We want a radio-controlled construction kit car for children from six up. They build an open four-wheel buggy by hand, drive it round the living room, then pull it apart and make something else. Plan on 50,000 a year. The car's pieces, without handset and carton, should cost us about €10 ex works.

It has to join with the building system that many of these children own: holes at 8 mm pitch, 4.95 mm across with recesses of 6.1 by 0.8 deep, beams 7.8 thick, cross axles 4.75 over arms of 1.8, gears of module 1. No single connection should need more than 40 N to make or undo. Keep the built car within 265 x 135 x 90 mm and under 320 g, because it'll be picked up by whatever sticks out. The electronics unit also serves as a hand-held console in other models, so it needs two thumb controls that centre themselves, six buttons and an on/off switch.

On the floor it goes forward and back in two speeds over 2.4 GHz; the handset is a separate job. I want at least 0.6 m/s flat out, enough pull for a board propped at 1 in 8, and room to pass over a 5 mm door strip. Half an hour of play per charge, charged overnight from an ordinary USB Type-C lead. It's for dry indoor floors, carpet fluff included. A child mustn't get at the battery without a tool, and the whole thing must pass EN 71 and EN 62115.

**Design reasoning**

I size everything for the 320 g limit, which is 3.14 N. On a 1 in 8 board the car needs 0.39 N to climb. With 5% of its weight for rolling, that makes 0.55 N at the tyres. For bending I take two cases. With all the weight in the middle of a 184 mm wheelbase, the chassis sees 3.14 x 184 / 4 = 144 N mm. Held out level by its tail, with the weight at mid-length, it sees about 165 N mm just ahead of the rear frame.

**The electronics box as backbone**

The obvious chassis is a ladder of beams with the electronics on top. With beams of seven holes, 24 holes from front to rear axle take four beams a side, plus overlaps and pins. The box has to be a stiff closed shell anyway, so I let it carry the load. Rows of holes run across both ends, one row on the upper shell and one on the lower, 16 mm apart. The 144 N mm then becomes a push and a pull of 9 N. A nose frame locks to the front rows, and the motor module's tongue slides between the rear rows, where two cross axles lock it.

The cell goes under the circuit board. Laid flat behind it, even crosswise, its 30 mm would take the car from 239 mm to about 269, over the limit, while the height has room to spare. The bay leaves 0.6 mm under the 6 mm cell for swelling. Its door is held by two M2 screws in brass inserts, with nylon washers that keep the screws on the door. The sticks are bought potentiometer units with centring springs. The six keys are moulded in pairs on flexures above tact switches.

**One motor, and what that costs**

Two motors could steer by speed difference. Set end to end across the car, two 56 mm modules and two 21 mm tyres need 154 mm, and the limit is 135. Side by side they fit, but a second motor, gearbox and driver work against the €10. I choose one motor on the centre line and a solid rear axle. The car therefore runs straight forward and back and can't steer. The module also bridges the gap between box and rear frame, so its case is chassis too. In the upper half, gussets tie the tongue to the side walls and ribs run these on to the motor's cradle. Pegs in both halves hold the nose's spigot.

The 130-size motor gives 0.7 mN m at 10,500 rpm. Two planetary stages of 4:1 and bevels of 12 and 20 teeth make 26.7:1. At 70% efficiency the axle gets 0.0007 x 26.7 x 0.7 = 13 mN m, or 0.71 N at a tyre radius of 18.5 mm. It turns at 394 rpm, which is 0.76 m/s. One stage fewer leaves 0.18 N, too weak; one more leaves 0.19 m/s, too slow. Plain 1:1 bevels give 0.42 N, so the climb would overload the motor.

Spur pairs of 4:1 in the same module 0.5 would need 48-tooth wheels, 25 mm over the tips and 15 mm off the motor's axis. The planetary sets sit in one ring of 21.4 mm, in line with the motor. That allows a case 24 mm high on an axis 18.5 mm above the floor.

At stall with one rear wheel jammed, the rear axle carries 69 mN m to that wheel. Its cross section has a torsion constant of about (2 x 4.75 - 1.8) x 1.8³ / 3 = 15 mm⁴. In acetal, the 37 mm from bevel gear to far hub would twist about 10 degrees; in aluminium it's under half a degree. Rear axle and drive axle are therefore drawn aluminium, with their tips rounded because they turn in plastic holes. The bevel gear and a bush stand 0.1 mm from the two faces of the frame's left side and locate the rear axle. A half bush takes the pinion's thrust, so the bevel teeth never act as the stop.

Left bare, the bevels could catch fingers or hair, at stall with 69 / 10 = 7 N. Two covers from one tool close the rear frame's window, one above and one below. Each clips on with two pins, which takes up to 2 x 15 = 30 N to undo. They clear the bevel gear's tips by 0.5 mm, and the lower one stands 5.8 mm above the floor. Only the frame's side holes stay open, and at 4.95 mm they are too small for a child's finger.

**Joints for small hands**

A cross hole tight all round would vary too much with moulding tolerance. I clear the axle's tips by 0.08 mm and let two thin ribs, 0.04 tight (0.08 in the bushes), do the gripping. I estimate 10 to 30 N to slide an axle. Pins have slit ends with lips of 5.4 mm on 30 degree ramps, so they come out as well as go in, at an estimated 10 to 15 N.

**Materials and tools**

At 50,000 cars a year, with many repeated pieces, injection moulding suits all the plastic. The cost aim decides how few tools and how little dear resin I use. Beams, frames, panels, covers, shells and rims are ABS. Acetal goes mainly where something springs or slides: pins, plastic axles, most gears and the motor's nose. One frame serves at both ends of the car, and one rim and one tyre serve all four wheels. Walls are mostly 1 to 2 mm with about a degree of draft, and beams are pocketed from both faces so that they don't sink. Meshing gears pair PA6 with acetal. The second-stage planets do run nylon on nylon on their carrier's pins; that is slow and greased, but its wear isn't shown. It has to be tested before release, and planets or carrier need another material if it fails. Tyres are TPE, moulded 0.6 mm small in the bore and stretched over a ridge on the rim.

The aluminium axles are sawn from drawn cross profile and chamfered. Motor, cell, sticks, switch, connectors and screws are bought.

**Leads, assembly and service**

The cell plugs into the underside of the board, inside its bay. Two 1 mm motor leads leave the module through a notch in its side, behind a crimped stop too big to pass, and plug into the box's right-hand wall. The charge socket sits in the same wall, in a 13 x 7 mm recess for the plug's body. Charging switches the drive off.

At the factory the gears stack into the motor's nose, the motor follows, and two screws close the case. The board is screwed into the lower shell, the sticks' caps and the slider go on, and four screws close the box. The cell goes in last, from below, so it can be renewed without opening the box. The child locks the motor module to the box, then adds rear frame with its bevels and covers, tail, nose, sides, canopy, deck and wheels.

**Against the brief**

- Size: met, about 239 x 120 x 76 mm against 265 x 135 x 90, measured over the tail rods, the rear axle's end connectors and the doors' tips.
- Mass: met by estimate, 266 g against 320.
- Speed: met by calculation, 0.76 m/s against 0.6.
- 1 in 8 board: met on force, 0.71 N against 0.55; tyre grip is to be tested.
- 5 mm strip: room met, 5.8 mm under the side beams' legs and the lower bevel cover; whether the tyres grip well enough to climb it is to be tested.
- Half an hour: met by calculation; 0.7 Ah x 3.7 V / 1.8 W is 1.4 hours with a new cell.
- Overnight charge: met by estimate, about four hours at 0.21 A.
- Building system: met, sizes as given. The gears used as steering wheel and spare wheel have the full pin hole too, since pins don't snap in a hole without recesses. A bush holds the spare wheel's axle under the deck: a tee joiner there would have end bores about 5.5 mm across, too wide for a pin's lips of 5.4 mm.
- Forward and back, two speeds, 2.4 GHz: provided for on the board; to be tested with the handset.
- Console controls: met, two sprung sticks, six keys and a slide switch.
- 40 N per connection: missed by six joints as the building order stands, the rest to be tested; I estimate 30 N at most for a joint made alone. An axle gripped by several pieces at once adds their forces up, so a child should take those off one at a time. Inside the rear frame they couldn't be: a bush beside the bevel gear would locate nothing and bring the rear axle's grip there to 2 x 30 = 60 N. So the gear sits there alone, with its 30 N. Once the covers are off and the rear axle is out, pinion and half bush slide off the drive axle one by one. These are the six misses. The drive axle goes through half bush and pinion together, at 2 x 30 = 60 N, and the rear frame goes on with that axle, at 2 x 15 + 30 = 60 N. Each side beam's cross block goes onto two axle pins at once, and the bonnet goes into the doors' angle connectors with two, each at 2 x 30 = 60 N. Each mudguard goes onto an axle pin and a pin, at 30 + 15 = 45 N, and the canopy onto four pins, at 4 x 15 = 60 N. The order must change. The drive axle goes into the motor first, then the empty rear frame onto its two pins, and half bush, pinion, bevel gear and rear axle follow one by one. Axle pins go into cross blocks, elbow connectors and angle connectors one at a time, before their other ends are snapped in. The canopy is pressed down on two pins at a time.
- Dry floors with carpet fluff: to be tested. The covers keep most of it off the bevels, but the rear frame's side holes stay open and fluff can wind onto the axles.
- Battery behind a tool: met, two M2 screws hold the door. EN 71 and EN 62115: to be tested.
- €10: not costed; mouldings, bought parts and assembly have to be priced before release. One motor, shared tools and mostly ABS serve it.

Weak spots remain. There's no steering. The four pins between motor and rear frame all lie at one height, so that joint is the chassis' softest. Whether it bears the 165 N mm isn't shown: the pins' bending and pull-out must be worked out, and pins added at a second height if they fall short. Lifted by the edge of one mudguard, the car pulls its elbow connector's axle with about 3.14 x 39 / 12 = 10 N, the low end of the grip, so the mudguard may come off; it pushes back on. As the car will be picked up there, the mudguard's mounting must hold twice that pull, 20 N. That is missed, and how to reach it has to be worked out. Doors, canopy and tail rods stick out too, and the pull on their joints still needs the same sum. The bevels' contact ratio falls from 1.45 to 1.2 when all play is taken up. The planetary gears sit behind plain seams, which suits a dry floor and nothing wetter.

**Loose mudguards**

The model that follows doesn't have the stronger mounting for the mudguards yet, and that holds up its release.

design.py (build123d, millimetres) builds the pieces and their assembly, and ends with product, the parts list, where each made piece names the folder of its shop programs. Its other words: bodies: what moves as one, the first standing still; joins: how the copies of a body hold; joints: a tree, each at 0 in the pose drawn; holds_by: the pair that keeps a setting, or hand, or load; stops: copies that meet at the end of a range; couples: gears, screws, belts and cables; rolls: how it runs on the floor; cables: drawn only; order: each copy with the way it comes from, and how far; show: about six seconds of the product at work; along: threaded on before the wire is fixed; planet: wheels on a carrier; limbs: a latch, tab or flap that bends as part of its piece; yearly: how many are made in a year; spec: the ratings, loads, sizes and flows of such a product; drives: what moves each axis. Part 1 of 3:

FILE: design.py
"""Radio-controlled construction kit buggy: x from nose to tail, y to its right, z up."""
import math
from functools import cache

from build123d import *


# Pin-and-beam system
PITCH = 8
BEAM_T = 7.8  # along the holes
BEAM_W = 7.4
HOLE_D = 4.95
RECESS_D = 6.1
RECESS_DEPTH = 0.8
SEAT = BEAM_T / 2 - RECESS_DEPTH  # floor of a recess, from the beam's middle
RING_R = 3.65  # wall round a hole
POCKET_W = 5
POCKET_DEPTH = 2.8
BAND_W = 3.8  # pockets beside side holes
DRAFT = 1
BORE_DRAFT = 0.7
HOLE_DRAFT = 1.2
RECESS_DRAFT = 5
GRIP_L = 2.8  # straight land of a gripping hole
HOLE_LAND = 1
LEAD_IN = 0.3
AXLE_D = 4.75
AXLE_ARM = 1.8
AXLE_SHORT = 0.4  # an axle is so much shorter than its pitches
AXLE_CHAMFER = 0.4
AXLE_HEAD_D = 5.8
AXLE_HEAD_T = 0.8
AXLE_EDGE_R = 0.35  # on the tips of the aluminium axles, which are cold-drawn to 0.015 each way
CROSS_D = AXLE_D + 0.08  # a cross hole clears the axle's tips
CROSS_ARM = AXLE_ARM + 0.04
CROSS_RIB_W = 0.6  # two ribs grip the tips of one arm and spring the wall oval: a hand slides it with 10 to 30 N
CROSS_RIB_L = 1.6
CROSS_RIB_RAMP = 15
CROSS_GRIP = 0.04
SOCKET_RIB_L = 6
SLIT_W = 1.1  # slits that let the wall of a cross hole spring
SLIT_REACH = 4
PIN_D = 4.85
PIN_BORE = 3.2  # at the tip
PIN_COLLAR_D = 5.8
PIN_COLLAR_T = 0.85
PIN_FLAT = 2.5  # flats on the collar keep the gate's stub clear of the recess
PIN_LIP_D = 5.4  # across the prongs; toward the slit the lip fades into the pin: a hand needs 10 to 15 N
PIN_LIP_T = 0.9
PIN_LIP_RAMP = 30
PIN_RIB_CREST = (5.02, 4.8, 5.6)  # across, from, to: friction ribs, highest where the prongs give
LONG_PIN_CREST = (5, 3, 5.6)  # in its slotted middle
PIN_RIB_LOW_D = 4.94
PIN_RIB_ROOT_D = 5.04
PIN_RIB_W = 0.7
PIN_SLIT_W = 1.2
PIN_SLIT_L = 6.1
LONG_PIN_SLOT = 7
SOCKET_D = 7.3
SOCKET_FLUTE = 1.95  # corner of a flute, from the socket's axis
SOCKET_END = 1.5 * PITCH - 0.1
SOCKET_FLOOR = PITCH / 2 - 0.1
SHUT_OFF = 3
BUSH_WAIST_D = 6.7
BUSH_FLANGE_T = 1.1
BUSH_SLIT_L = 4.8
BUSH_GRIP = 0.08  # its wall gives more than a hub's
HEAD_WAIST_D = 7.2  # of an end connector
HEAD_WALL = 1
SIDE_BEAM_BEND = 45

# Panels: x along them, y from the spine to the low edge, z out through the skin
PANEL_R = 23.9
PANEL_EDGE_R = BEAM_T / 2
PANEL_SKIN = 1.1
PANEL_ROOT = 0.1
PANEL_BARREL_X = 1.5 * PITCH
PANEL_SCOOP_D = 7.7
PANEL_LIP_X = 17
PANEL_DIMPLE_R = 5
PANEL_TIP_R = 1.5
SHORT_PANEL_HOLES = 2  # in the spine
LONG_PANEL_HOLES = 3
SHORT_PANEL_EDGE = [(36.5, -PANEL_EDGE_R), (39.5, -0.5), (26.5, 16.5), (13, 18)]
LONG_PANEL_EDGE = [(52, -PANEL_EDGE_R), (55, 0), (43, 14.5), (13, 18)]

# Wheels
TYRE_D = 37
TYRE_W = 21
TYRE_SHOULDER = 1.3
TYRE_STRETCH = 0.6  # its bore is moulded so much smaller than the rim
TREADS = 16
TREAD_W = 3.4
TREAD_DEPTH = 0.7
TREAD_RIB = 1.2
TREAD_R = 1
RIM_D = 30.4
RIM_W = 20
RIM_WALL = 1.3
RIM_STEP_D = 25
RIM_STEP_Z = 5
RIM_RIDGE_H = 0.7  # keeps the tyre on
RIM_RIDGE_W = 2.4
RIM_WEB = 1.4
RIM_SPOKES = 6
HUB_D = 11
HUB_FACE = 3
HUB_BACK = 11.6
HUB_GRIP_Z = -6  # behind the web, where the hub's tube can spring
HUB_RIB_L = 3
HUB_BOLTS = 8

# Gears
PRESSURE_ANGLE = 20
KIT_MODULE = 1
TRIM_FACE = 3.8
TRIM_WEB = 1.2
TRIM_RIM = 1.5
TRIM_RING_R = 3.5  # leaves 0.4 round a recess
STEERING_TEETH = 24
SPARE_TEETH = 40
PINION_TEETH = 12
CROWN_TEETH = 20
BEVEL_BAND = 3  # straight middle of a double-bevel gear
BEVEL_ADDENDUM = 0.9  # contact ratio 1.45, and 1.2 with all play taken up
BEVEL_DEDENDUM = 1.15
BEVEL_SET = 2.1  # from a gear's middle to its pitch circle
BEVEL_BACKLASH = 0.2
CROWN_SLIT = 9
BEVEL_COVER = (40, 27.4, 1.2)  # length, width and wall; it closes the rear frame's window
COVER_PLAY = 0.5  # over the bevel gear's tips
PLANET_MODULE = 0.5
SUN_TEETH = 12
PLANET_TEETH = 12
RING_TEETH = SUN_TEETH + 2 * PLANET_TEETH
PLANETS = 3
PLANET_ORBIT = PLANET_MODULE * (SUN_TEETH + PLANET_TEETH) / 2
PLANET_PIN_L = 2.8
PIN_SHOULDER = (2.8, 0.5)  # a planet runs against it, so that its gate's stub clears the carrier's plate
PLANET_FACE = PLANET_PIN_L - PIN_SHOULDER[1]
PINION_FACE = 2.4  # leaves room for its gate's stub
PINION_GRIP = 0.02
KNURL_D = 2.07  # straight knurl on the motor's shaft, under the pinion
KNURL_RIDGES = 8
PLANET_BACKLASH = 0.08
PLANET_PIN_D = 2
RUNNING_PLAY = 0.2
END_PLAY = 0.1
CARRIER_D = 15.2
CARRIER_T = 1.2
RING_D = 21.4
RING_TIP_D = 17.4
RING_L = 8
FORK_L = 1.6
OUTPUT_D = 7.2
STAGE_RATIO = 1 + RING_TEETH / SUN_TEETH
BEVEL_RATIO = CROWN_TEETH / PINION_TEETH

# Motor module: x from the holes of its tongue, z from its axis
CASE_W = 32
CASE_H = 24
CASE_R = 8
CASE_WALL = 1.2
TAIL_W = 18.6
TAIL_R = 6
TAIL_X = 4.2
CASE_X = 16
CASE_END = 41
CHEEK_END = 47.2
CHEEK_Y = 13.5
NOSE_FACE = 48.5
NOSE_HOLES_X = 6 * PITCH  # middle of the nose's pin holes
STEP_L = 4
STEP_H = 5
RIB_T = 1.2
NECK_W = TAIL_W - 0.3
NECK_R = 0.7  # under the tongue's root
GUSSET_Y = 5  # inner face of the gussets behind the tongue
GUSSET_Z = 2.2  # the leads and their stop lie under them
MOTOR_X = 34  # front of the can
CRADLE_X = 22
CASE_SCREW_X = 31.5
CASE_SCREW_Y = 12.7
CASE_SCREW_SEAT = 1.8
SPIGOT_PLAY = 0.05  # the nose's spigot lies in the case
SPIGOT_WALL = 1.3
SPIGOT_GAP = 9  # where the ring gear comes through it
PEG = (2.2, 4.5)  # two in each case half stand in windows of the spigot
PEG_PLACE = (38.8, 9.25)
PEG_Z = 8.4
KEY_RIB_X = 38  # ribs in the nose that keep the ring gear from turning
LEAD_X = 6.6
LEAD_NOTCH = (1.2, 2.4)
LEAD_STOP = (1.9, 2, 3.4)  # crimped round both leads inside the case
MOTOR_D = 20.1  # brushed motor of the 130 size
MOTOR_FLATS = 15.1
MOTOR_L = 25
MOTOR_CAP = 5
MOTOR_BOSS_D = 6.1
MOTOR_BOSS_H = 1.6
MOTOR_SHAFT_D = 2
MOTOR_SHAFT_L = 9
MOTOR_TAB_L = 3
MOTOR_TAB_X = 6.6
MOTOR_RATED = 0.0007  # N m
MOTOR_STALL = 0.0037
MOTOR_RPM = 10500  # at the rated torque
GEAR_EFFICIENCY = 0.7
STAGE_X = MOTOR_X + MOTOR_BOSS_H + END_PLAY  # first planets
STAGE_STEP = PLANET_PIN_L + CARRIER_T + 2 * END_PLAY

# Receiver box: origin in the middle of its seam
BOX_L = 71.8
BOX_W = 55.8
BOX_TOP = 16.5
BOX_BOTTOM = -10.9
BOX_WALL = 2
BOX_END_R = 3
BOX_SIDE_R = 1.2
LUG_X = 5 * PITCH
UPPER_LUG_Z = 9
LOWER_LUG_Z = UPPER_LUG_Z - 2 * PITCH
LIP_T = 0.8  # lapped seam
LIP_H = 1.2
FOOT_W = 7.4
FOOT_H = 3
BOX_SCREW = (31.5, 23.5)
SCREW_D = 2.2  # tapping screws 2.2 x 9.5
SCREW_L = 9.5
SCREW_HEAD_D = 4.2
SCREW_HEAD_H = 1.8
SCREW_HOLE = 2.4
SCREW_PILOT = 1.7
SCREW_WELL = 4.7
SCREW_SEAT = 1.2
BOSS_D = 4.6
STICK_X = 19.5
STICK_SWING = 10
DOME_OUTSIDE = [(14.5, BOX_TOP), (13.4, BOX_TOP + 4.5), (10.9, BOX_TOP + 8.5)]
DOME_INSIDE = [(13.3, BOX_TOP - BOX_WALL), (12.45, BOX_TOP + 4.2), (10.1, BOX_TOP + 7.6)]
SEAT_RING = (29.6, 1.8)
SCALLOP_R = 9
SCALLOP_Z = BOX_TOP + 6.3
CAP_CROWN = 15.2  # heights on the cap count from the stick's pivot
CAP_WALL = 1.3
CAP_RIM_R = 10.2
CAP_RIM_Z = 11.3
CAP_TOP = 24
CAP_GRIP = 0.08  # four crush ribs on the lever
CAP_HUB_D = 6.6
CAP_HUB_Z = 7
KEY_D = 4
KEY_PITCH = 8
KEY_ROW_Y = -17.5
KEY_PAIRS = [(-21, KEY_ROW_Y, 0), (21, KEY_ROW_Y, 0), (0, -KEY_PITCH / 2, 90)]  # x, y, turn
KEY_ARM = 7  # flexure
KEY_ARM_W = 1.2
KEY_ARM_T = 1.1
KEY_POST_D = 1.4
KEY_POST_Y = -2.5
KEY_Z = BOX_TOP - BOX_WALL - 1.4  # underside of the arms
KEY_PLAY = 0.7
KEY_GAP = 0.35
KEY_PROUD = 0.7
TACT_TRAVEL = 0.2
SLIDER_Y = -21
SLIDER_L = 5
SLIDER_W = 3.6
SLIDER_PLAY = 0.5  # to the ceiling
DOOR_L = 66  # battery door and bay
DOOR_W = 34
DOOR_T = 1.4
DOOR_R = 2
DOOR_SCREW_X = 30.6
DOOR_SCREW_D = 2  # ISO 7045 M2 x 6 in brass inserts; the door is opened only to renew the cell
DOOR_SCREW_L = 6
INSERT_D = 3
INSERT_L = 4
RETAINER_D = 4  # keeps its screw on the door
RETAINER_T = 0.4
BAY_L = 55
BAY_W = 31.4
BAY_ROOF = -2.4
CELL_L = 41.5  # lithium polymer cell 603040
CELL_W = 30
CELL_T = 6
CELL_GUARD = 4.5
CELL_X = (CELL_L - BAY_L) / 2 + 0.6
TAPE = (30, 20, 0.5)
CELL_Z = BAY_ROOF - TAPE[2] - CELL_T  # leaves a tenth of its thickness free for swelling
BOARD_L = 67
BOARD_W = 50
BOARD_T = 1.6
BOARD_Z = 2.5
BOARD_CORNER = 4.8
BOARD_SCREW = (10.5, 21)
BOARD_TOP = BOARD_Z + BOARD_T
TACT_H = 2
STICK_W = 16
STICK_H = 10
STICK_PIVOT = 5.5
STICK_D = 4
STICK_L = 12.8
STICK_LEGS = [(x, y) for x in (-6.3, 6.3) for y in (-5, 5)]
STICK_PINS = [(x, 9.5) for x in (-2.5, 0, 2.5)]
SWITCH_L = 8.6
SWITCH_W = 4.4
SWITCH_H = 4.5
SWITCH_LEVER = (2, 1.5, 4)
SWITCH_TRAVEL = 2
SWITCH_PINS = (-2, 0, 2)
SWITCH_LEGS = (-4.1, 4.1)
PIN_HOLE = 0.9
LEG_HOLE = 1.5
PH_PITCH = 2  # JST PH, two poles
PH_SOCKET = (5.9, 4.5, 6)
PH_PLUG = (4.6, 3.2, 6.9)
PH_FLOOR = 1.2
PH_PIN_L = 3.4
PH_PIN_SHIFT = 0.55  # top entry: pins from the body's middle
PH_SIDE = (5.9, 4.8, 7.6)  # side entry
PH_SIDE_PINS = 6.25  # from the mouth
CELL_SOCKET = (22, -11.5)
MOTOR_SOCKET = (24.5, BOX_W / 2 - 0.1)  # its mouth, in the right-hand wall
LEAD_D = 1
PORT = (13, 7, 1.1)  # recess for a USB Type-C plug's body of 12.35 x 6.5
USB_MOUTH = (2.6, BOX_W / 2 - PORT[2])  # charge socket in the right-hand wall, level with the recess so that a plug seats
USB_SHELL = (8.94, 3.26, 6.8)  # USB Type-C receptacle
USB_ROOM = (8.34, 2.56, 6.2)
USB_TONGUE = (6.69, 0.7, 4.45)
USB_LEGS = [(x, y) for x in (-4.32, 4.32) for y in (-2.6, -6.4)]  # from the mouth
USB_SLOT = (1.2, 0.6)
USB_TAB = (11, 0.6)  # on the board's edge, for the socket's front legs
USB_TAB_R = 1
PORT_PLAY = 0.25

# Layout, in pitches from the middle of the front row of holes
AXLE_LEVEL = 1
GRID_Z = TYRE_D / 2 - AXLE_LEVEL * PITCH
FRONT_AXLE = 2
FRONT_LUG = 4
BOX_MID = 9
REAR_LUG = 14
ROLL_BAR = 11
ROLL_LEVEL = 7
DECK = 17
PIN_BLOCK = 21
POST = 23
REAR_AXLE = 25
TAIL = 28
FRONT_TRACK = 79.2
REAR_TRACK = 82
BUSH_PLAY = 0.3  # the right-hand bush stands clear; the bevel gear and the left bush locate the rear axle
THRUST_Y = 2 * PITCH + BEAM_T + END_PLAY
GEAR_Y = KIT_MODULE * PINION_TEETH / 2 + BEVEL_SET
PINION_X = KIT_MODULE * CROWN_TEETH / 2 + BEVEL_SET  # ahead of the rear axle
DOOR_REACH = 6  # from the angle connector to the door's last hole
DOOR_ANGLE = math.degrees(math.asin(2 / DOOR_REACH))
STEERING_CLOCK = -32
SPARE_CLOCK = -5
TAIL_CLOCK = 30
AXLE_CLOCK = -1.5 * 360 / CROWN_TEETH

X, Y, Z = Vector(1, 0, 0), Vector(0, 1, 0), Vector(0, 0, 1)
SIDES = (-1, 1)
UP = (Align.CENTER, Align.CENTER, Align.MIN)
DOWN = (Align.CENTER, Align.CENTER, Align.MAX)


def lean(height, draft=DRAFT):
    return height * math.tan(math.radians(draft))


def polar(radius, degrees):
    return radius * math.cos(math.radians(degrees)), radius * math.sin(math.radians(degrees))


def turned(points):
    """A solid of revolution about z through (radius, z) points."""
    with BuildPart() as solid:
        with BuildSketch(Plane.XZ):
            Polygon(*points, align=None)
        revolve(axis=Axis.Z)
    return solid.part


def drafted(d, start, end, draft=DRAFT):
    """A round core or boss along z: d across at start, narrowing toward end."""
    return turned([(0, start), (d / 2, start), (d / 2 - lean(abs(end - start), draft), end), (0, end)])


def block(length, width, start, end, radius=0, draft=DRAFT):
    """A rectangular core or pad along z, narrowing from start toward end."""
    with BuildPart() as solid:
        for z, less in ((start, 0), (end, lean(abs(end - start), draft))):
            with BuildSketch(Plane.XY.offset(z)):
                if radius:
                    RectangleRounded(length - 2 * less, width - 2 * less, radius - less)
                else:
                    Rectangle(length - 2 * less, width - 2 * less)
        loft(ruled=True)
    return solid.part


# Holes and ends of the pin-and-beam system

RECESS = [(RECESS_D / 2 - lean(RECESS_DEPTH, RECESS_DRAFT), SEAT), (RECESS_D / 2, PITCH / 2), (0, PITCH / 2)]


@cache
def pin_hole():
    half = [(HOLE_D / 2, HOLE_LAND), (HOLE_D / 2 + lean(SEAT, HOLE_DRAFT), SEAT), *RECESS]
    return turned([*[(r, -z) for r, z in reversed(half)], *half])


def pin_slot():
    """A pin hole drawn out over one pitch along x."""
    with BuildPart() as slot:
        extrude(section(pin_hole(), Plane.YZ, mode=Mode.PRIVATE), amount=PITCH, dir=X)
        with Locations((0, 0), (PITCH, 0)):
            add(pin_hole(), rotation=(0, 0, 90))
    return slot.part


@cache
def side_hole():
    """A pin hole that one slide forms from +z, with a straight land for a shaft; its far recess is open to the pull."""
    return turned([(0, -SEAT), (HOLE_D / 2, -SEAT), (HOLE_D / 2, GRIP_L - SEAT), (HOLE_D / 2 + lean(2 * SEAT - GRIP_L, HOLE_DRAFT), SEAT), *RECESS])


@cache
def lip_channel():
    """Room for a pin's lip behind a side hole that is entered from +y."""
    with BuildPart() as channel:
        with BuildSketch():
            with Locations((0, -SEAT - 1)):
                Rectangle(RECESS_D, 2)
        extrude(amount=PITCH / 2, both=True, taper=-DRAFT)
    return channel.part


def grip(d, depth, land):
    """A bore from z = 0 that is straight over its land, and opens to a chamfered mouth at depth."""
    way, deep = math.copysign(1, depth), abs(depth)
    land = min(land, deep - LEAD_IN - 0.1)
    throat = d / 2 + lean(deep - LEAD_IN - land, HOLE_DRAFT)
    side = [(d / 2, 0), (d / 2, land), (throat, deep - LEAD_IN), (throat + LEAD_IN + 0.1, deep + 0.1), (0, deep + 0.1)]
    return turned([(0, 0), *[(r, way * z) for r, z in side]])


def cross_ribs(depth, length, squeeze):
    """The two ribs of a cross hole, on x, from z = 0 to a ramp toward the mouth at depth."""
    way, r = math.copysign(1, depth), (AXLE_D - squeeze) / 2
    side = [(r, 0), (r, length), (r + lean(1, CROSS_RIB_RAMP), length + 1), (PITCH / 2, length + 1), (PITCH / 2, 0)]
    with BuildPart() as ribs:
        add(turned([(x, way * z) for x, z in side]), rotation=(0, 0, 45))
        Box(2 * PITCH, CROSS_RIB_W, 4 * PITCH, mode=Mode.INTERSECT)
    return ribs.part


@cache
def cross_hole(up=BEAM_T / 2, down=BEAM_T / 2, rib=CROSS_RIB_L, squeeze=CROSS_GRIP):
    """A cross hole that two cores form, which meet at z = 0; a blind one has one core."""
    depths = [depth for depth in (up, -down) if depth]
    with BuildPart() as tips:
        for depth in depths:
            add(grip(CROSS_D, depth, GRIP_L), rotation=(0, 0, 45))
        for depth in depths:
            add(cross_ribs(depth, rib / len(depths), squeeze), mode=Mode.SUBTRACT)
    with BuildSketch() as cross:
        Rectangle(PITCH, CROSS_ARM)
        Rectangle(CROSS_ARM, PITCH)
    with BuildPart() as hole:
        for depth in depths:
            way, land = math.copysign(1, depth), min(GRIP_L, abs(depth) / 2)
            extrude(cross.sketch, amount=way * land)
            extrude(cross.sketch.moved(Pos(Z=way * land)), amount=depth - way * (land - 1), taper=-HOLE_DRAFT)
        add(tips.part, mode=Mode.INTERSECT)
    return hole.part


def socket_hole(depth=PITCH):
    return cross_hole(depth, 0, SOCKET_RIB_L)


def slit(start, end):
    """A slit along y through a beam or gear, from the free arm of its cross hole."""
    with BuildPart() as cut:
        with BuildSketch():
            with Locations((0, (start + end) / 2)):
                SlotOverall(end - start, SLIT_W, rotation=90)
        extrude(amount=PITCH / 2, both=True, taper=-DRAFT)
    return cut.part


@cache
def cross_bar(start, end):
    with BuildPart() as bar:
        with BuildSketch(Plane.XY.offset(start)):
            Rectangle(AXLE_D, AXLE_ARM)
            Rectangle(AXLE_ARM, AXLE_D)
        extrude(amount=end - start)
        r, c = AXLE_D / 2, AXLE_CHAMFER
        add(turned([(0, start), (r - c, start), (r, start + c), (r, end - c), (r - c, end), (0, end)]), rotation=(0, 0, 45), mode=Mode.INTERSECT)
    return bar.part


def pin_core(length):
    return drafted(PIN_BORE, length, 0, BORE_DRAFT)


@cache
def pin_end(pitches=1):
    """A slit, ribbed tube from the middle of its collar along +z. Each prong's lip is the pin's own circle set outward, so it passes a hole when the prongs close."""
    r, proud, end = PIN_D / 2, (PIN_LIP_D - PIN_D) / 2, pitches * PITCH - 0.15
    catch, ramp = end - PIN_LIP_T, proud / lean(1, PIN_LIP_RAMP)
    ribs = [(PIN_RIB_ROOT_D / 2, 0.5)]
    for k in range(pitches):
        d, first, last = PIN_RIB_CREST if k == pitches - 1 else LONG_PIN_CREST
        ribs += [(x / 2, z + k * PITCH) for x, z in ((PIN_RIB_LOW_D, first - 0.8), (d, first), (d, last), (PIN_RIB_LOW_D, last + 0.8))]
    with BuildPart() as pin:
        with BuildSketch():
            for turn in (45, -45):
                Rectangle(PITCH, PIN_RIB_W, rotation=turn)
        extrude(amount=end)
        add(turned([(0, 0.5), *ribs, (r - 0.05, catch), (0, catch)]), mode=Mode.INTERSECT)
        add(turned([(0, 0), (PIN_COLLAR_D / 2, 0), (PIN_COLLAR_D / 2, PIN_COLLAR_T), (r, PIN_COLLAR_T), (r, end - 0.35), (r - 0.2, end), (0, end)]))
        with GridLocations(2 * proud, 0, 2, 1):
            add(turned([(0, catch - ramp), (r - 2 * proud, catch - ramp), (r, catch + ramp), (r - lean(PIN_LIP_T - ramp, PIN_LIP_RAMP), end), (0, end)]))
        add(pin_core(pitches * PITCH), mode=Mode.SUBTRACT)
        with GridLocations(2 * PIN_FLAT + 1, 0, 2, 1):
            Box(1, PITCH, PIN_COLLAR_T, align=UP, mode=Mode.SUBTRACT)
        with BuildSketch(Plane.XZ):
            if pitches > 1:
                with Locations((0, PIN_COLLAR_T + 0.4 + LONG_PIN_SLOT / 2)):
                    SlotOverall(LONG_PIN_SLOT, PIN_SLIT_W, rotation=90)
            with Locations((0, end)):
                SlotOverall(2 * PIN_SLIT_L, PIN_SLIT_W, rotation=90)
        extrude(amount=PITCH / 2, both=True, mode=Mode.SUBTRACT)
    return pin.part


def make_pin():
    with BuildPart() as pin:
        add(pin_end())
        mirror(about=Plane.XY)
    return pin.part


def make_long_pin():
    with BuildPart() as pin:
        add(pin_end(2))
        add(pin_end(), rotation=(0, 180, 0))
    return pin.part


def make_axle_pin():
    with BuildPart() as pin:
        add(pin_end(), rotation=(0, 180, 0))
        Cylinder(PIN_BORE / 2 + 0.5, PIN_COLLAR_T, align=DOWN)
        add(cross_bar(-PIN_COLLAR_T + 0.1, PITCH - AXLE_SHORT / 2))
    return pin.part


def axle(pitches):
    half = (pitches * PITCH - AXLE_SHORT) / 2
    with BuildPart() as bar:
        add(cross_bar(-half, half))
    return bar.part


def make_axle_2():
    return axle(2)


def make_axle_3():
    return axle(3)


def make_axle_6():
    return axle(6)


def make_headed_axle():
    with BuildPart() as bar:
        Cylinder(AXLE_HEAD_D / 2, AXLE_HEAD_T, align=UP)
        add(cross_bar(AXLE_HEAD_T - 4 * PITCH, AXLE_HEAD_T - 0.2))
    return bar.part


def drawn_section():
    with BuildSketch() as cross:
        Rectangle(AXLE_D, AXLE_ARM)
        Rectangle(AXLE_ARM, AXLE_D)
        Circle(AXLE_D / 2, mode=Mode.INTERSECT)
        fillet([v for v in cross.vertices() if math.hypot(v.X, v.Y) > AXLE_ARM and min(abs(v.X), abs(v.Y)) > AXLE_ARM / 4], AXLE_EDGE_R)
    return cross.sketch


def drawn_axle(pitches):
    half, r, c = (pitches * PITCH - AXLE_SHORT) / 2, AXLE_D / 2, AXLE_CHAMFER
    with BuildPart() as bar:
        extrude(drawn_section(), amount=half, both=True)
        add(turned([(0, -half), (r - c, -half), (r + c, 2 * c - half), (r + c, half - 2 * c), (r - c, half), (0, half)]), rotation=(0, 0, 45), mode=Mode.INTERSECT)
    return bar.part


def make_drive_axle():
    return drawn_axle(5)


def make_rear_axle():
    return drawn_axle(13)


def spool(length, waist, flange=BEAM_W):
    r, half = flange / 2, length / 2
    side = [(r, half), (r, half - BUSH_FLANGE_T), (waist / 2, half - BUSH_FLANGE_T - 0.4)]
    return turned([(0, half), *side, *[(x, -z) for x, z in reversed(side)], (0, -half)])


def bush_hole(length):
    return cross_hole(length / 2, length / 2, length - 2 * BUSH_FLANGE_T, BUSH_GRIP)


def bush(length):
    with BuildPart() as part:
        add(spool(length, BUSH_WAIST_D))
        add(bush_hole(length), mode=Mode.SUBTRACT)
    return part.part


def make_bush():
    with BuildPart() as part:
        add(bush(BEAM_T))
        with BuildSketch(Plane.XZ):
            SlotOverall(BUSH_SLIT_L, SLIT_W, rotation=90)
        extrude(amount=BEAM_W, both=True, mode=Mode.SUBTRACT)
    return part.part


def make_half_bush():
    return bush(PITCH / 2 - 0.2)


# Beams, frames and blocks

def row(start, count, angle=0):
    return [Vector(start) + Vector(polar(k * PITCH, angle)) for k in range(count)]


def beam(rows, crosses=(), slot=None):
    """A beam through straight rows of holes, cored between them from both faces. crosses: each cross hole, and the hole that its slit points to."""
    holes = list({(round(p.X, 3), round(p.Y, 3)): p for line in rows for p in line}.values())
    with BuildPart() as part:
        with BuildSketch():
            for line in rows:
                SlotCenterPoint((line[0] + line[-1]) / 2, line[-1], BEAM_W)
        extrude(amount=BEAM_T / 2, both=True, taper=DRAFT)
        with BuildSketch(Plane.XY.offset(BEAM_T / 2)) as pockets:
            for line in rows:
                SlotCenterPoint((line[0] + line[-1]) / 2, line[-1], POCKET_W)
            with Locations(*holes):
                Circle(RING_R, mode=Mode.SUBTRACT)
            if slot:
                SlotCenterPoint((slot[0] + slot[1]) / 2, slot[1], 2 * RING_R, mode=Mode.SUBTRACT)
        cores = extrude(pockets.sketch, amount=-POCKET_DEPTH, taper=DRAFT, mode=Mode.SUBTRACT)
        mirror(cores, about=Plane.XY, mode=Mode.SUBTRACT)
        with Locations(*[p for p in holes if p not in [cross for cross, _ in crosses]]):
            add(pin_hole(), mode=Mode.SUBTRACT)
        for cross, toward in crosses:
            with Locations(Plane(cross, x_dir=(toward - cross).cross(Z), z_dir=Z).location):
                add(cross_hole(), mode=Mode.SUBTRACT)
                add(slit(0, SLIT_REACH), mode=Mode.SUBTRACT)
        if slot:
            with Locations(Plane(slot[0], x_dir=slot[1] - slot[0], z_dir=Z).location):
                add(pin_slot(), mode=Mode.SUBTRACT)
    return part.part


def straight_beam(holes):
    return beam([row((-(holes - 1) * PITCH / 2, 0), holes)])


def make_beam_3():
    return straight_beam(3)


def make_beam_5():
    return straight_beam(5)


def make_beam_7():
    return straight_beam(7)


def make_l_beam():
    return beam([row((0, 0), 5, 180), row((0, 0), 3, 90)])


def make_t_beam():
    return beam([row((0, -PITCH), 3, 90), row((0, 0), 3)])


def make_side_beam():
    top = row((0, 0), 7)
    slant = row(top[-1], 4, -SIDE_BEAM_BEND)
    leg = row(slant[-1], 3, -2 * SIDE_BEAM_BEND)
    return beam([top, [slant[0], slant[-1]], leg], crosses=[top[:2], leg[:0:-1]], slot=slant[1:3])


def facing(x, y, angle):
    """Place of a side hole at x, y that is entered from the direction angle."""
    return Location((x, y, 0), angle - 90)


SIDE_HOLE_TURN = (-90, 0, 0)
FRAME_HOLES = [(i * PITCH, 2 * s * PITCH) for i in (-3, -1, 1, 3) for s in SIDES]
FRAME_SIDE_HOLES = {**{90 * s: [(i * PITCH, 2 * s * PITCH) for i in (-2, 0, 2)] for s in SIDES},
                    **{90 - 90 * s: [(3 * s * PITCH, j * PITCH) for j in (-1, 0, 1)] for s in SIDES}}


def cored(outline, holes, side_holes):
    """Pockets in both faces of a frame or lug, which leave a wall round each hole."""
    with BuildPart() as pockets:
        with BuildSketch(Plane.XY.offset(BEAM_T / 2)):
            add(outline)
            with Locations(*holes):
                Circle(RING_R, mode=Mode.SUBTRACT)
        extrude(amount=-POCKET_DEPTH)
        with Locations(*side_holes):
            Cylinder(RING_R + 0.05, PITCH, rotation=(90, 0, 0), mode=Mode.SUBTRACT)
        mirror(about=Plane.XY)
    return pockets.part


def make_frame():
    length, width = 6 * PITCH, 4 * PITCH
    side_holes = [facing(x, y, angle) for angle, spots in FRAME_SIDE_HOLES.items() for x, y in spots]
    with BuildSketch() as band:
        Rectangle(length + BAND_W, width + BAND_W)
        Rectangle(length - BAND_W, width - BAND_W, mode=Mode.SUBTRACT)
    with BuildPart() as frame:
        with BuildSketch():
            RectangleRounded(length + BEAM_T, width + BEAM_T, BEAM_T / 2)
        extrude(amount=BEAM_T / 2, both=True, taper=DRAFT)
        with BuildSketch():
            Rectangle(length - BEAM_T, width - BEAM_T)
        extrude(amount=PITCH / 2, both=True, taper=-DRAFT, mode=Mode.SUBTRACT)
        add(cored(band.sketch, FRAME_HOLES, side_holes), mode=Mode.SUBTRACT)
        with Locations(*FRAME_HOLES):
            add(pin_hole(), mode=Mode.SUBTRACT)
        with Locations(*side_holes):
            add(lip_channel(), mode=Mode.SUBTRACT)
            add(side_hole(), rotation=SIDE_HOLE_TURN, mode=Mode.SUBTRACT)
    return frame.part


def make_cross_block_3():
    with BuildPart() as part:
        with BuildSketch():
            SlotCenterToCenter(2 * PITCH, BEAM_W)
        extrude(amount=BEAM_T / 2, both=True, taper=DRAFT)
        with BuildSketch(mode=Mode.PRIVATE) as band:
            Rectangle(2 * PITCH, BAND_W)
        add(cored(band.sketch, [(s * PITCH, 0) for s in SIDES], [Location()]), mode=Mode.SUBTRACT)
        with GridLocations(2 * PITCH, 0, 2, 1):
            add(cross_hole(), mode=Mode.SUBTRACT)
        add(pin_hole(), rotation=SIDE_HOLE_TURN, mode=Mode.SUBTRACT)
    return part.part


def make_cross_block_2():
    with BuildPart() as part:
        with BuildSketch():
            Circle(BEAM_W / 2)
            Rectangle(2 * PITCH, BEAM_W, align=(Align.MIN, Align.CENTER))
        extrude(amount=BEAM_T / 2, both=True, taper=DRAFT)
        with BuildSketch(Plane.XZ):
            SlotCenterPoint((0, 0), (PITCH - 0.1, 0), BEAM_T - 0.2)
        extrude(amount=PITCH, both=True, mode=Mode.INTERSECT)
        add(cross_hole(), mode=Mode.SUBTRACT)
        with Locations((PITCH, 0)):
            add(pin_hole(), rotation=SIDE_HOLE_TURN, mode=Mode.SUBTRACT)
    return part.part


def pin_block_pins(side):
    return [Plane((s * PITCH, side * PITCH / 2, 0), x_dir=X, z_dir=side * Y).location for s in SIDES]


def make_pin_block():
    with BuildPart() as part:
        with BuildSketch():
            SlotCenterToCenter(2 * PITCH, BEAM_W)
        extrude(amount=BEAM_T / 2, both=True, taper=DRAFT)
        with Locations(*pin_block_pins(-1), *pin_block_pins(1)):
            Cylinder(PIN_COLLAR_D / 2, PITCH / 4, align=DOWN)
            add(pin_end())
        with GridLocations(2 * PITCH, 0, 2, 1):
            add(pin_hole(), mode=Mode.SUBTRACT)
        add(pin_hole(), rotation=SIDE_HOLE_TURN, mode=Mode.SUBTRACT)
    return part.part


# Connectors: the pin hole lies along z, the first socket along x

def socket_place(angle):
    way = Vector(polar(1, angle))
    return Plane(way * SOCKET_FLOOR, x_dir=Z, z_dir=way).location


@cache
def socket():
    with BuildPart() as part:
        with BuildSketch(Plane.XY.offset(-SOCKET_FLOOR)):
            Circle(SOCKET_D / 2)
        extrude(amount=SOCKET_END)
        with BuildSketch(Plane.XY.offset(0.5)):
            with GridLocations(2 * SOCKET_FLUTE + 2, 2 * SOCKET_FLUTE + 2, 2, 2):
                Rectangle(2, 2)
        extrude(amount=PITCH, mode=Mode.SUBTRACT)
        add(socket_hole(), mode=Mode.SUBTRACT)
    return part.part


def connector(angle):
    with BuildPart() as part:
        with BuildSketch():
            Circle(BEAM_T / 2 - 0.1)
        extrude(amount=BEAM_T / 2, both=True, taper=DRAFT)
        with Locations(socket_place(0), socket_place(angle)):
            add(socket())
        add(pin_hole(), mode=Mode.SUBTRACT)
    return part.part


def make_straight_connector():
    return connector(180)


def make_angle_connector():
    return connector(180 - DOOR_ANGLE)


def make_elbow_connector():
    return connector(90)


def make_end_connector():
    """Its head is a barrel between two flanges, which run out square to the socket's floor."""
    with BuildPart() as part:
        with Locations(socket_place(0)):
            add(socket())
        Box(2 * (SOCKET_FLOOR - HEAD_WALL), PITCH, PITCH, mode=Mode.SUBTRACT)
        add(spool(BEAM_T, HEAD_WAIST_D, BEAM_T), rotation=(0, 0, 180))
        with Locations(*[(SOCKET_FLOOR / 2, 0, s * (BEAM_T - BUSH_FLANGE_T) / 2) for s in SIDES]):
            Box(SOCKET_FLOOR, BEAM_T, BUSH_FLANGE_T)
        with Locations((HEAD_WALL / 2, 0), (SOCKET_FLOOR - HEAD_WALL / 2, 0)):  # rib and end wall, with a pocket between them
            Box(HEAD_WALL, BEAM_T, BEAM_T)
        with Locations((SOCKET_FLOOR / 2, 0)):
            Box(SOCKET_FLOOR, HOLE_D, BEAM_T)
        add(pin_hole(), mode=Mode.SUBTRACT)
    return part.part


# Panels

PANEL_CENTRE = PITCH + PANEL_EDGE_R - PANEL_R
PANEL_HOLES = [(0, 0), (PITCH, 0), (2 * PITCH, 0), (0, PITCH)]
PANEL_BARREL = (PANEL_BARREL_X, 2 * PITCH)
PANEL_BLOCK_END = PITCH / 2 + SEAT


def panel_profile(inset, lipped=False):
    """What lies under the skin's outer face, moved in by inset, as seen from the root."""
    r, big, low = PANEL_EDGE_R - inset, PANEL_R - inset, -2 * PITCH
    blend = math.degrees(math.atan2(-PANEL_CENTRE, 2 * PITCH))
    arc = lambda angle: Vector(0, PANEL_CENTRE) + Vector(polar(big, angle))
    edge = lambda angle: Vector(2 * PITCH, 0) + Vector(polar(r, angle))
    with BuildSketch(Plane.YZ) as profile:
        with BuildLine():
            top = arc(110 if lipped else 90)
            ThreePointArc(top, arc(70), edge(blend))
            ThreePointArc(edge(blend), edge(blend / 2), edge(0))
            if lipped:
                Polyline(edge(0), (2 * PITCH + r, low), (top.X, low), top)
            else:
                Polyline(edge(0), (2 * PITCH + r, low), (-r, low), (-r, PITCH))
                RadiusArc((-r, PITCH), top, r)
        make_face()
    return profile.sketch


@cache
def panel_envelope(inset, start=PANEL_ROOT, end=8 * PITCH):
    with BuildPart() as envelope:
        extrude(panel_profile(inset).moved(Pos(X=start)), amount=PANEL_LIP_X - start, dir=X)
        extrude(panel_profile(inset, True).moved(Pos(X=PANEL_LIP_X)), amount=end - PANEL_LIP_X, dir=X)
    return envelope.part


@cache
def panel_root_cores():
    """Pin holes and pockets that a slide forms in the panel's root."""
    with BuildPart() as cores:
        with BuildSketch(Plane.YZ):
            with Locations((0, PANEL_CENTRE)):
                Circle(PANEL_R - PANEL_SKIN - 0.1)
            with Locations((PANEL_EDGE_R + 0.1, PANEL_EDGE_R + 0.1)):
                Rectangle(2 * PITCH, PITCH, align=Align.MIN, mode=Mode.INTERSECT)
            fillet(vertices(), 0.4)
        extrude(amount=PANEL_BLOCK_END - PANEL_SKIN, taper=BORE_DRAFT)
        with BuildSketch(Plane.YZ):
            SlotCenterPoint((PITCH, 0), (0, 0), POCKET_W)
            SlotCenterPoint((0, PITCH / 2), (0, 0), POCKET_W)
            with Locations(*PANEL_HOLES):
                Circle(RING_R, mode=Mode.SUBTRACT)
        extrude(amount=POCKET_DEPTH)
        with Locations(*[(PITCH / 2, y, z) for y, z in PANEL_HOLES]):
            add(side_hole(), rotation=(0, -90, 0))
    return cores.part


def spine_holes(count):
    return [(PANEL_BARREL_X + k * PITCH, 0, PITCH) for k in range(1, count + 1)]


@cache
def panel_spine_cores(count):
    """Pin holes and pockets that a slide forms in the panel's spine."""
    spots = [(x, z) for x, _, z in spine_holes(count)]
    with BuildPart() as cores:
        with BuildSketch(Plane.XZ.offset(PITCH / 2)):
            SlotCenterPoint((Vector(spots[0]) + Vector(spots[-1])) / 2, spots[0], POCKET_W)
            with Locations(*spots):
                Circle(RING_R, mode=Mode.SUBTRACT)
        extrude(amount=-POCKET_DEPTH)
        with Locations(*spine_holes(count)):
            add(side_hole(), rotation=(90, 0, 0))
    return cores.part


def panel_scoop():
    return drafted(PANEL_SCOOP_D + 0.2, 1.5 * PITCH, BEAM_T / 2)


def panel_block():
    """The root block, before the skin's outer face trims it."""
    r = PANEL_EDGE_R
    with BuildPart() as root:
        with BuildSketch(Plane.YZ):
            SlotCenterPoint((PITCH, 0), (0, 0), 2 * r)
            with Locations((-r, 0)):
                Rectangle(3 * PITCH, 2 * PITCH, align=Align.MIN)
        extrude(amount=PITCH)
        with BuildSketch(Plane.XZ):
            Polygon((0, -PITCH), (PANEL_BLOCK_END - lean(2.5 * PITCH, BORE_DRAFT), -PITCH), (PANEL_BLOCK_END, 1.5 * PITCH), (0, 1.5 * PITCH), align=None)
        extrude(amount=3 * PITCH, both=True, mode=Mode.INTERSECT)
    return root.part


def panel_spine(holes):
    """The row of holes under the high edge, before the skin's outer face trims it."""
    last = spine_holes(holes)[-1][0]
    with BuildPart() as spine:
        with BuildSketch(Plane.XZ):
            with Locations((last, PITCH)):
                Circle(BEAM_W / 2)
            with Locations((2 * PITCH, PITCH - BEAM_W / 2)):
                Rectangle(last - 2 * PITCH, PITCH, align=Align.MIN)
            with Locations((2 * PITCH, PITCH)):
                Rectangle(last - 2 * PITCH + BEAM_W / 2, PITCH, align=Align.MIN)
        extrude(amount=PITCH, both=True)
        with BuildSketch(Plane.YZ):
            Polygon((-PANEL_EDGE_R, 0), (SEAT - lean(1.5 * PITCH, BORE_DRAFT), 0), (SEAT, 1.5 * PITCH), (-PANEL_EDGE_R, 1.5 * PITCH), align=None)
        extrude(amount=8 * PITCH, mode=Mode.INTERSECT)
    return spine.part


def panel(edge, holes):
    with BuildPart() as part:
        add(panel_block())
        add(panel_spine(holes))
        with Locations(PANEL_BARREL):  # shroud round the scoop
            add(drafted(PANEL_SCOOP_D + 2 * PANEL_SKIN, 1.5 * PITCH, BEAM_T / 2 - PANEL_SKIN))
        add(panel_envelope(0), mode=Mode.INTERSECT)
        add(panel_skin(tuple(edge)))
        add(panel_draft(), mode=Mode.SUBTRACT)
        with Locations(PANEL_BARREL):
            add(drafted(BEAM_W + 0.2, BEAM_T / 2, -BEAM_T / 2))
            add(pin_hole(), mode=Mode.SUBTRACT)
            add(panel_scoop(), mode=Mode.SUBTRACT)
        add(panel_root_cores(), mode=Mode.SUBTRACT)
        add(panel_spine_cores(holes), mode=Mode.SUBTRACT)
        with Locations(*[(x, SEAT + 0.5, z) for x, _, z in spine_holes(holes)]):
            Cylinder(PIN_LIP_D / 2 + 0.1, 1, rotation=(90, 0, 0), mode=Mode.SUBTRACT)  # room for a pin's lip
        with Locations((PANEL_BARREL_X, 0.5, PITCH + PANEL_EDGE_R - 0.4)):
            Sphere(PANEL_DIMPLE_R, align=UP, mode=Mode.SUBTRACT)
    return part.part


@cache
def panel_skin(edge):
    r = PANEL_EDGE_R
    with BuildPart() as skin:
        add(panel_envelope(0))
        add(panel_envelope(PANEL_SKIN, 0), mode=Mode.SUBTRACT)
        with BuildSketch():
            Polygon((0, -r), *edge, (PANEL_BARREL_X, 3 * PITCH), (0, 3 * PITCH), align=None)
            fillet([v for v in vertices() if (round(v.X, 1), round(v.Y, 1)) in edge[1:3]], PANEL_TIP_R)
        extrude(amount=2 * PITCH, mode=Mode.INTERSECT)
        with Locations((PANEL_BLOCK_END, 0, PITCH - BEAM_W / 2)):
            Box(2 * PITCH, 2 * PITCH, PITCH, align=(Align.MIN, Align.CENTER, Align.MAX), mode=Mode.SUBTRACT)
    return skin.part


@cache
def panel_draft():
    """Wedges that give draft to the panel's back, under its widest line."""
    r, tall = PANEL_EDGE_R, 2 * PITCH
    with BuildPart() as wedges:
        for start, length, z in ((0, PANEL_LIP_X, PITCH), (PANEL_LIP_X, 6 * PITCH, PITCH + r - PANEL_SKIN)):
            with BuildSketch(Plane.YZ.offset(start)):
                Polygon((-r, z), (-r - 1, z), (-r - 1, z - tall), (-r + lean(tall, BORE_DRAFT), z - tall), align=None)
            extrude(amount=length)
    return wedges.part


def other_hand(part):
    with BuildPart() as mirrored:
        mirror(part, about=Plane.XZ)
    return mirrored.part


@cache
def make_short_panel_a():
    return panel(SHORT_PANEL_EDGE, SHORT_PANEL_HOLES)


def make_short_panel_b():
    return other_hand(make_short_panel_a())


@cache
def make_long_panel_a():
    return panel(LONG_PANEL_EDGE, LONG_PANEL_HOLES)


def make_long_panel_b():
    return other_hand(make_long_panel_a())


# Wheels: the outer face looks to +z

def hub_hole():
    with BuildPart() as hole:
        with Locations((0, 0, HUB_GRIP_Z)):
            add(cross_hole(HUB_FACE - HUB_GRIP_Z, HUB_BACK + HUB_GRIP_Z, HUB_RIB_L))
    return hole.part


def make_rim():
    r, half, inner = RIM_D / 2, RIM_W / 2, RIM_D / 2 - RIM_WALL
    ridge = [(r, RIM_RIDGE_W / 2), (r + RIM_RIDGE_H, RIM_RIDGE_W / 4), (r + RIM_RIDGE_H, -RIM_RIDGE_W / 4), (r, -RIM_RIDGE_W / 2)]
    step, hub, slim = RIM_STEP_D / 2, HUB_D / 2, BEAM_W / 2
    with BuildPart() as rim:
        add(turned([(0, HUB_FACE), (hub - 0.3, HUB_FACE), (hub, 0), (step - lean(RIM_STEP_Z), 0), (step, RIM_STEP_Z), (inner - lean(RIM_STEP_Z), RIM_STEP_Z + 0.5), (inner, half),
                    (r - lean(half, BORE_DRAFT), half), *ridge, (r - lean(half, BORE_DRAFT), -half), (inner, -half), (inner - lean(half), -RIM_WEB),
                    (slim + lean(HUB_BACK), -RIM_WEB), (slim, -HUB_BACK), (0, -HUB_BACK)]))
        with BuildSketch():
            with PolarLocations(0, RIM_SPOKES, start_angle=180 / RIM_SPOKES):
                Polygon((hub + 1.4, 0), (step - 1.6, -2.6), (step - 1.6, 2.6), align=None)
            fillet(vertices(), 0.6)
        extrude(amount=-RIM_WEB, mode=Mode.SUBTRACT)
        with PolarLocations((hub + step) / 2, RIM_SPOKES):
            Box(step - hub + 1, 1.6, HUB_FACE / 2, align=UP)
        with Locations((0, 0, HUB_FACE)):
            with PolarLocations(hub - 1.4, HUB_BOLTS, start_angle=180 / HUB_BOLTS):
                Cylinder(0.55, 1.5, align=DOWN, mode=Mode.SUBTRACT)
        add(hub_hole(), mode=Mode.SUBTRACT)
    return rim.part


def tyre_ring(radius):
    half, bore = TYRE_W / 2, (RIM_D - TYRE_STRETCH) / 2
    with BuildPart() as ring:
        with BuildSketch(Plane.XZ):
            with BuildLine():
                ThreePointArc((radius - TYRE_SHOULDER / 2, -half + TYRE_SHOULDER), (radius, 0), (radius - TYRE_SHOULDER / 2, half - TYRE_SHOULDER))
                Polyline((radius - TYRE_SHOULDER / 2, half - TYRE_SHOULDER), (radius - TYRE_SHOULDER, half), (bore, half), (bore, RIM_RIDGE_W / 2), (bore + RIM_RIDGE_H, RIM_RIDGE_W / 4),
                         (bore + RIM_RIDGE_H, -RIM_RIDGE_W / 4), (bore, -RIM_RIDGE_W / 2), (bore, -half), (radius - TYRE_SHOULDER, -half), (radius - TYRE_SHOULDER / 2, -half + TYRE_SHOULDER))
            make_face()
        revolve(axis=Axis.Z)
    return ring.part


def make_tyre():
    floor = TYRE_D / 2 - TREAD_DEPTH
    with BuildPart() as groove:
        with BuildSketch(Plane.XZ):
            with BuildLine():
                ThreePointArc((floor, TREAD_RIB / 2), (floor - 0.2, TYRE_W / 4), (floor - TYRE_SHOULDER * 0.7, TYRE_W / 2 + 0.1))
                Polyline((floor - TYRE_SHOULDER * 0.7, TYRE_W / 2 + 0.1), (floor + 2, TYRE_W / 2 + 0.1), (floor + 2, TREAD_RIB / 2), (floor, TREAD_RIB / 2))
            make_face()
        extrude(amount=TREAD_W, both=True)
        with BuildSketch(Plane.YZ):
            with Locations((0, TREAD_RIB / 2 + 0.1)):
                RectangleRounded(TREAD_W, TYRE_W, TREAD_R, align=(Align.CENTER, Align.MIN))
        extrude(amount=TYRE_D, mode=Mode.INTERSECT)
    with BuildPart() as tyre:
        add(tyre_ring(TYRE_D / 2))
        for side in SIDES:
            with PolarLocations(0, TREADS, start_angle=(2 + side) * 90 / TREADS + 3):
                add(groove.part, rotation=(90 - 90 * side, 0, 0), mode=Mode.SUBTRACT)
    return tyre.part


# Gears: a tooth points along +x

def flank(module, teeth, backlash, radius):
    """Half the angle, in degrees, that an involute tooth covers at a radius."""
    pressure = math.radians(PRESSURE_ANGLE)
    involute = lambda a: math.tan(a) - a
    roll = math.acos(min(1, module * teeth / 2 * math.cos(pressure) / radius))
    return math.degrees((math.pi / 2 - backlash / 2 / module) / teeth + involute(pressure) - involute(roll))


def toothed(teeth, root, points):
    """A gear's outline from three (radius, half angle) points of a flank."""
    left, right = ([polar(r, s * a) for r, a in points] for s in SIDES)
    with BuildSketch() as tooth:
        with BuildLine():
            ThreePointArc(*left)
            Line(left[-1], right[-1])
            ThreePointArc(*right)
            Polyline(right[0], polar(root - 0.3, points[0][1]), polar(root - 0.3, -points[0][1]), left[0])
        make_face()
    with BuildSketch() as outline:
        Circle(root)
        with PolarLocations(0, teeth):
            add(tooth.sketch)
    return outline.sketch


@cache
def spur(module, teeth, backlash, root=None, tip=None):
    pitch = module * teeth / 2
    root, tip = root or pitch - 1.25 * module, tip or pitch + module
    start = max(root - 0.1, pitch * math.cos(math.radians(PRESSURE_ANGLE)))
    return toothed(teeth, root, [(r, flank(module, teeth, backlash, r)) for r in (start, (start + tip) / 2, tip)])


def trim_gear(teeth, holes, crosses):
    rim = KIT_MODULE * (teeth / 2 - 1.25) - TRIM_RIM
    with BuildPart() as gear:
        extrude(spur(KIT_MODULE, teeth, BEVEL_BACKLASH, tip=KIT_MODULE * (teeth / 2 + 0.85)), amount=TRIM_FACE / 2, both=True)
        with BuildSketch(Plane.XY.offset(TRIM_WEB / 2), Plane.XY.offset(-TRIM_FACE / 2)):
            Circle(rim)
            for turn in (45, -45):
                Rectangle(2 * rim + 1, 1, rotation=turn, mode=Mode.SUBTRACT)
        extrude(amount=(TRIM_FACE - TRIM_WEB) / 2, mode=Mode.SUBTRACT)
        for side in SIDES:
            with Locations(*holes, *crosses):
                add(drafted(2 * TRIM_RING_R, 0, side * BEAM_T / 2))
        with Locations(*holes):
            add(pin_hole(), mode=Mode.SUBTRACT)
        with Locations(*crosses):
            add(cross_hole(), mode=Mode.SUBTRACT)
    return gear.part


GEAR_HOLES = [(a * PITCH / 2, b * PITCH / 2) for a in SIDES for b in SIDES]


def make_steering_gear():
    return trim_gear(STEERING_TEETH, GEAR_HOLES, [(0, 0)])


def make_spare_gear():
    outer = [spot for x, y in GEAR_HOLES for spot in ((3 * x, y), (x, 3 * y))]
    return trim_gear(SPARE_TEETH, GEAR_HOLES + outer, [(0, 0), *[polar(PITCH, a) for a in range(0, 360, 90)]])


def double_bevel(teeth, mate):
    """Straight teeth in the middle that run out to both faces as bevel teeth; a cylinder tops them at the kit's gear size."""
    pitch, apex = KIT_MODULE * teeth / 2, KIT_MODULE * mate / 2
    cone, distance = math.atan2(pitch, apex), math.hypot(pitch, apex)
    virtual = teeth / math.cos(cone)
    flat = lambda height: apex * math.tan(cone + math.atan(height / distance))
    top, root = BEVEL_ADDENDUM * KIT_MODULE, -BEVEL_DEDENDUM * KIT_MODULE
    low = max(root - 0.05, KIT_MODULE * virtual / 2 * (math.cos(math.radians(PRESSURE_ANGLE)) - 1))
    points = [(flat(h), flank(KIT_MODULE, virtual, BEVEL_BACKLASH, KIT_MODULE * virtual / 2 + h) / math.cos(cone)) for h in (low, (low + top) / 2, top)]
    outline = toothed(teeth, flat(root), points)
    heel, toe = (outline.scale(1 + (BEVEL_SET - z) / apex, about=(0, 0, 0)).moved(Pos(Z=z)) for z in (BEVEL_BAND / 2, BEAM_T / 2))
    with BuildPart() as gear:
        loft([heel, toe], ruled=True)
        mirror(about=Plane.XY)
        extrude(heel, amount=-BEVEL_BAND)
        Cylinder(pitch + KIT_MODULE, PITCH, mode=Mode.INTERSECT)
        add(cross_hole(), mode=Mode.SUBTRACT)
    return gear.part


def make_bevel_pinion():
    return double_bevel(PINION_TEETH, CROWN_TEETH)

def crown_cores():
    """Two pockets in the gear's back thin its hub"""
    with BuildPart() as cores:
        with PolarLocations(4.7, 2):
            add(drafted(2, -BEAM_T / 2, BEVEL_BAND / 2))
    return cores.part


def make_bevel_gear():
    with BuildPart() as gear:
        add(double_bevel(CROWN_TEETH, PINION_TEETH))
        with PolarLocations(4.4, 4, start_angle=45):
            for side in SIDES:
                add(drafted(3.2, side * BEAM_T / 2, side * TRIM_WEB / 2), mode=Mode.SUBTRACT)
        add(crown_cores(), mode=Mode.SUBTRACT)
        add(slit(-CROWN_SLIT / 2, CROWN_SLIT / 2), mode=Mode.SUBTRACT)
    return gear.part


def make_bevel_cover():
    """Origin in the middle of the rear frame; a second cover, turned over, closes the frame's other face."""
    length, width, wall = BEVEL_COVER
    foot, ceiling = PITCH - BEAM_T / 2, KIT_MODULE * (CROWN_TEETH / 2 + 1) + COVER_PLAY
    lugs = [(s * PITCH, 2 * s * PITCH, PITCH) for s in SIDES]
    with BuildPart() as cover:
        add(block(length, width, foot, ceiling + wall, 2))
        with Locations(*lugs):
            add(drafted(BEAM_W, -BEAM_T / 2, BEAM_T / 2))
        add(block(length - 2 * wall, width - 2 * wall, foot, ceiling, 1), mode=Mode.SUBTRACT)
        with Locations(*lugs):
            add(pin_hole(), mode=Mode.SUBTRACT)
            add(drafted(RECESS_D + 0.2, PITCH, BEAM_T / 2), mode=Mode.SUBTRACT)  # keeps the roof's edge off the recess
    return cover.part


# Reducer: z runs from the motor to the output

def small_gear(teeth, bore, face):
    with BuildPart() as gear:
        extrude(spur(PLANET_MODULE, teeth, PLANET_BACKLASH), amount=face)
        add(turned([(0, 0), (bore / 2 + LEAD_IN, 0), (bore / 2, LEAD_IN), (bore / 2, face), (0, face)]), mode=Mode.SUBTRACT)
    return gear.part


def make_motor_pinion():
    return small_gear(SUN_TEETH, MOTOR_SHAFT_D - PINION_GRIP, PINION_FACE)


def make_planet():
    return small_gear(PLANET_TEETH, PLANET_PIN_D + RUNNING_PLAY, PLANET_FACE)


def carrier_plate():
    with BuildPart() as plate:
        Cylinder(CARRIER_D / 2, CARRIER_T, align=UP)
        with PolarLocations(PLANET_ORBIT, PLANETS):
            Cylinder(PLANET_PIN_D / 2, PLANET_PIN_L, align=DOWN)
            Cylinder(PIN_SHOULDER[0] / 2, PIN_SHOULDER[1], align=DOWN)
        chamfer(plate.edges().group_by(Axis.Z)[0], 0.3)
    return plate.part


def make_sun_carrier():
    with BuildPart() as carrier:
        add(carrier_plate())
        extrude(spur(PLANET_MODULE, SUN_TEETH, PLANET_BACKLASH).moved(Pos(Z=CARRIER_T)), amount=PLANET_PIN_L + END_PLAY)
        Hole((MOTOR_SHAFT_D + RUNNING_PLAY) / 2)
    return carrier.part


OUTPUT_X = STAGE_X + STAGE_STEP + PLANET_PIN_L + END_PLAY
OUTPUT_L = NOSE_HOLES_X + BEAM_T / 2 - 0.2 - OUTPUT_X
OUTPUT_FLOOR = CARRIER_T + 0.3


def make_output_carrier():
    with BuildPart() as carrier:
        add(carrier_plate())
        add(drafted(OUTPUT_D, CARRIER_T, OUTPUT_L, BORE_DRAFT))
        with Locations((0, 0, OUTPUT_FLOOR)):
            add(socket_hole(OUTPUT_L - OUTPUT_FLOOR), mode=Mode.SUBTRACT)
        Cylinder(MOTOR_SHAFT_D / 2 + 0.3, 0.6, align=UP, mode=Mode.SUBTRACT)  # clears the motor's shaft
    return carrier.part


def make_ring_gear():
    gaps = spur(PLANET_MODULE, RING_TEETH, -PLANET_BACKLASH, RING_TIP_D / 2, PLANET_MODULE * (RING_TEETH / 2 + 1.2))
    with BuildPart() as ring:
        with BuildSketch(Plane.XY.offset(RING_L / 2)):
            Circle(RING_D / 2)
        extrude(amount=RING_L / 2, both=True, taper=BORE_DRAFT)
        with BuildSketch(Plane.XY.offset(RING_L / 2)):  # forks that straddle the nose's ribs
            with GridLocations(RING_D + FORK_L - 1, 2 * RIB_T + RUNNING_PLAY, 2, 2):
                Rectangle(FORK_L + 1, RIB_T)
        extrude(amount=1.5, both=True)
        extrude(gaps.rotate(Axis.Z, 180 / RING_TEETH), amount=RING_L, mode=Mode.SUBTRACT)
    return ring.part


# Motor module

def case_section(start, end, width, radius, inset=0):
    """The upper half of a length of the motor case, moved in by inset."""
    with BuildPart() as half:
        with Locations(((start + end) / 2, 0)):
            add(block(end - start, width - 2 * inset, 0, CASE_H / 2 - inset))
        fillet(half.edges().filter_by(Axis.X).group_by(Axis.Z)[-1], radius - inset)
    return half.part


@cache
def case_body(inset=0):
    with BuildPart() as body:
        add(case_section(TAIL_X + inset, CASE_X + 3, TAIL_W, TAIL_R, inset + 0.05))
        add(case_section(CASE_X + inset, CHEEK_END + 2 + inset, CASE_W, CASE_R, inset))
    return body.part


def motor_outline(play=0):
    with BuildSketch() as outline:
        Circle(MOTOR_D / 2 + play)
        Rectangle(MOTOR_D + 1, MOTOR_FLATS + 2 * play, mode=Mode.INTERSECT)
    return outline.sketch


CASE_SCREWS = [(CASE_SCREW_X, s * CASE_SCREW_Y) for s in SIDES]
MOTOR_BACK = MOTOR_X - MOTOR_L


def pegs(play=0):
    """The upper half's pegs; with play, their windows in the nose's spigot."""
    with BuildPart() as part:
        with Locations(*[(PEG_PLACE[0], s * PEG_PLACE[1]) for s in SIDES]):
            add(block(PEG[0] + 2 * play, PEG[1] + 2 * play, CASE_H / 2, PEG_Z - (CASE_WALL if play else 0)))
    return part.part


def braces():
    """The upper half carries the chassis' bending: gussets tie its tongue to the tail's side walls, and ribs run these on to the cradle."""
    gusset = (TAIL_X + CASE_WALL / 2, MOTOR_BACK - END_PLAY - RIB_T / 2, GUSSET_Y, GUSSET_Z)
    rib = (CASE_X + CASE_WALL / 2, CRADLE_X, TAIL_W / 2 - RIB_T, 0)
    with BuildPart() as part:
        for start, end, inner, foot in (gusset, rib):
            with Locations(*[((start + end) / 2, s * (TAIL_W / 2 + inner) / 2) for s in SIDES]):
                add(block(end - start, TAIL_W / 2 - inner + lean(CASE_H, BORE_DRAFT), CASE_H / 2, foot, draft=BORE_DRAFT))
    return part.part
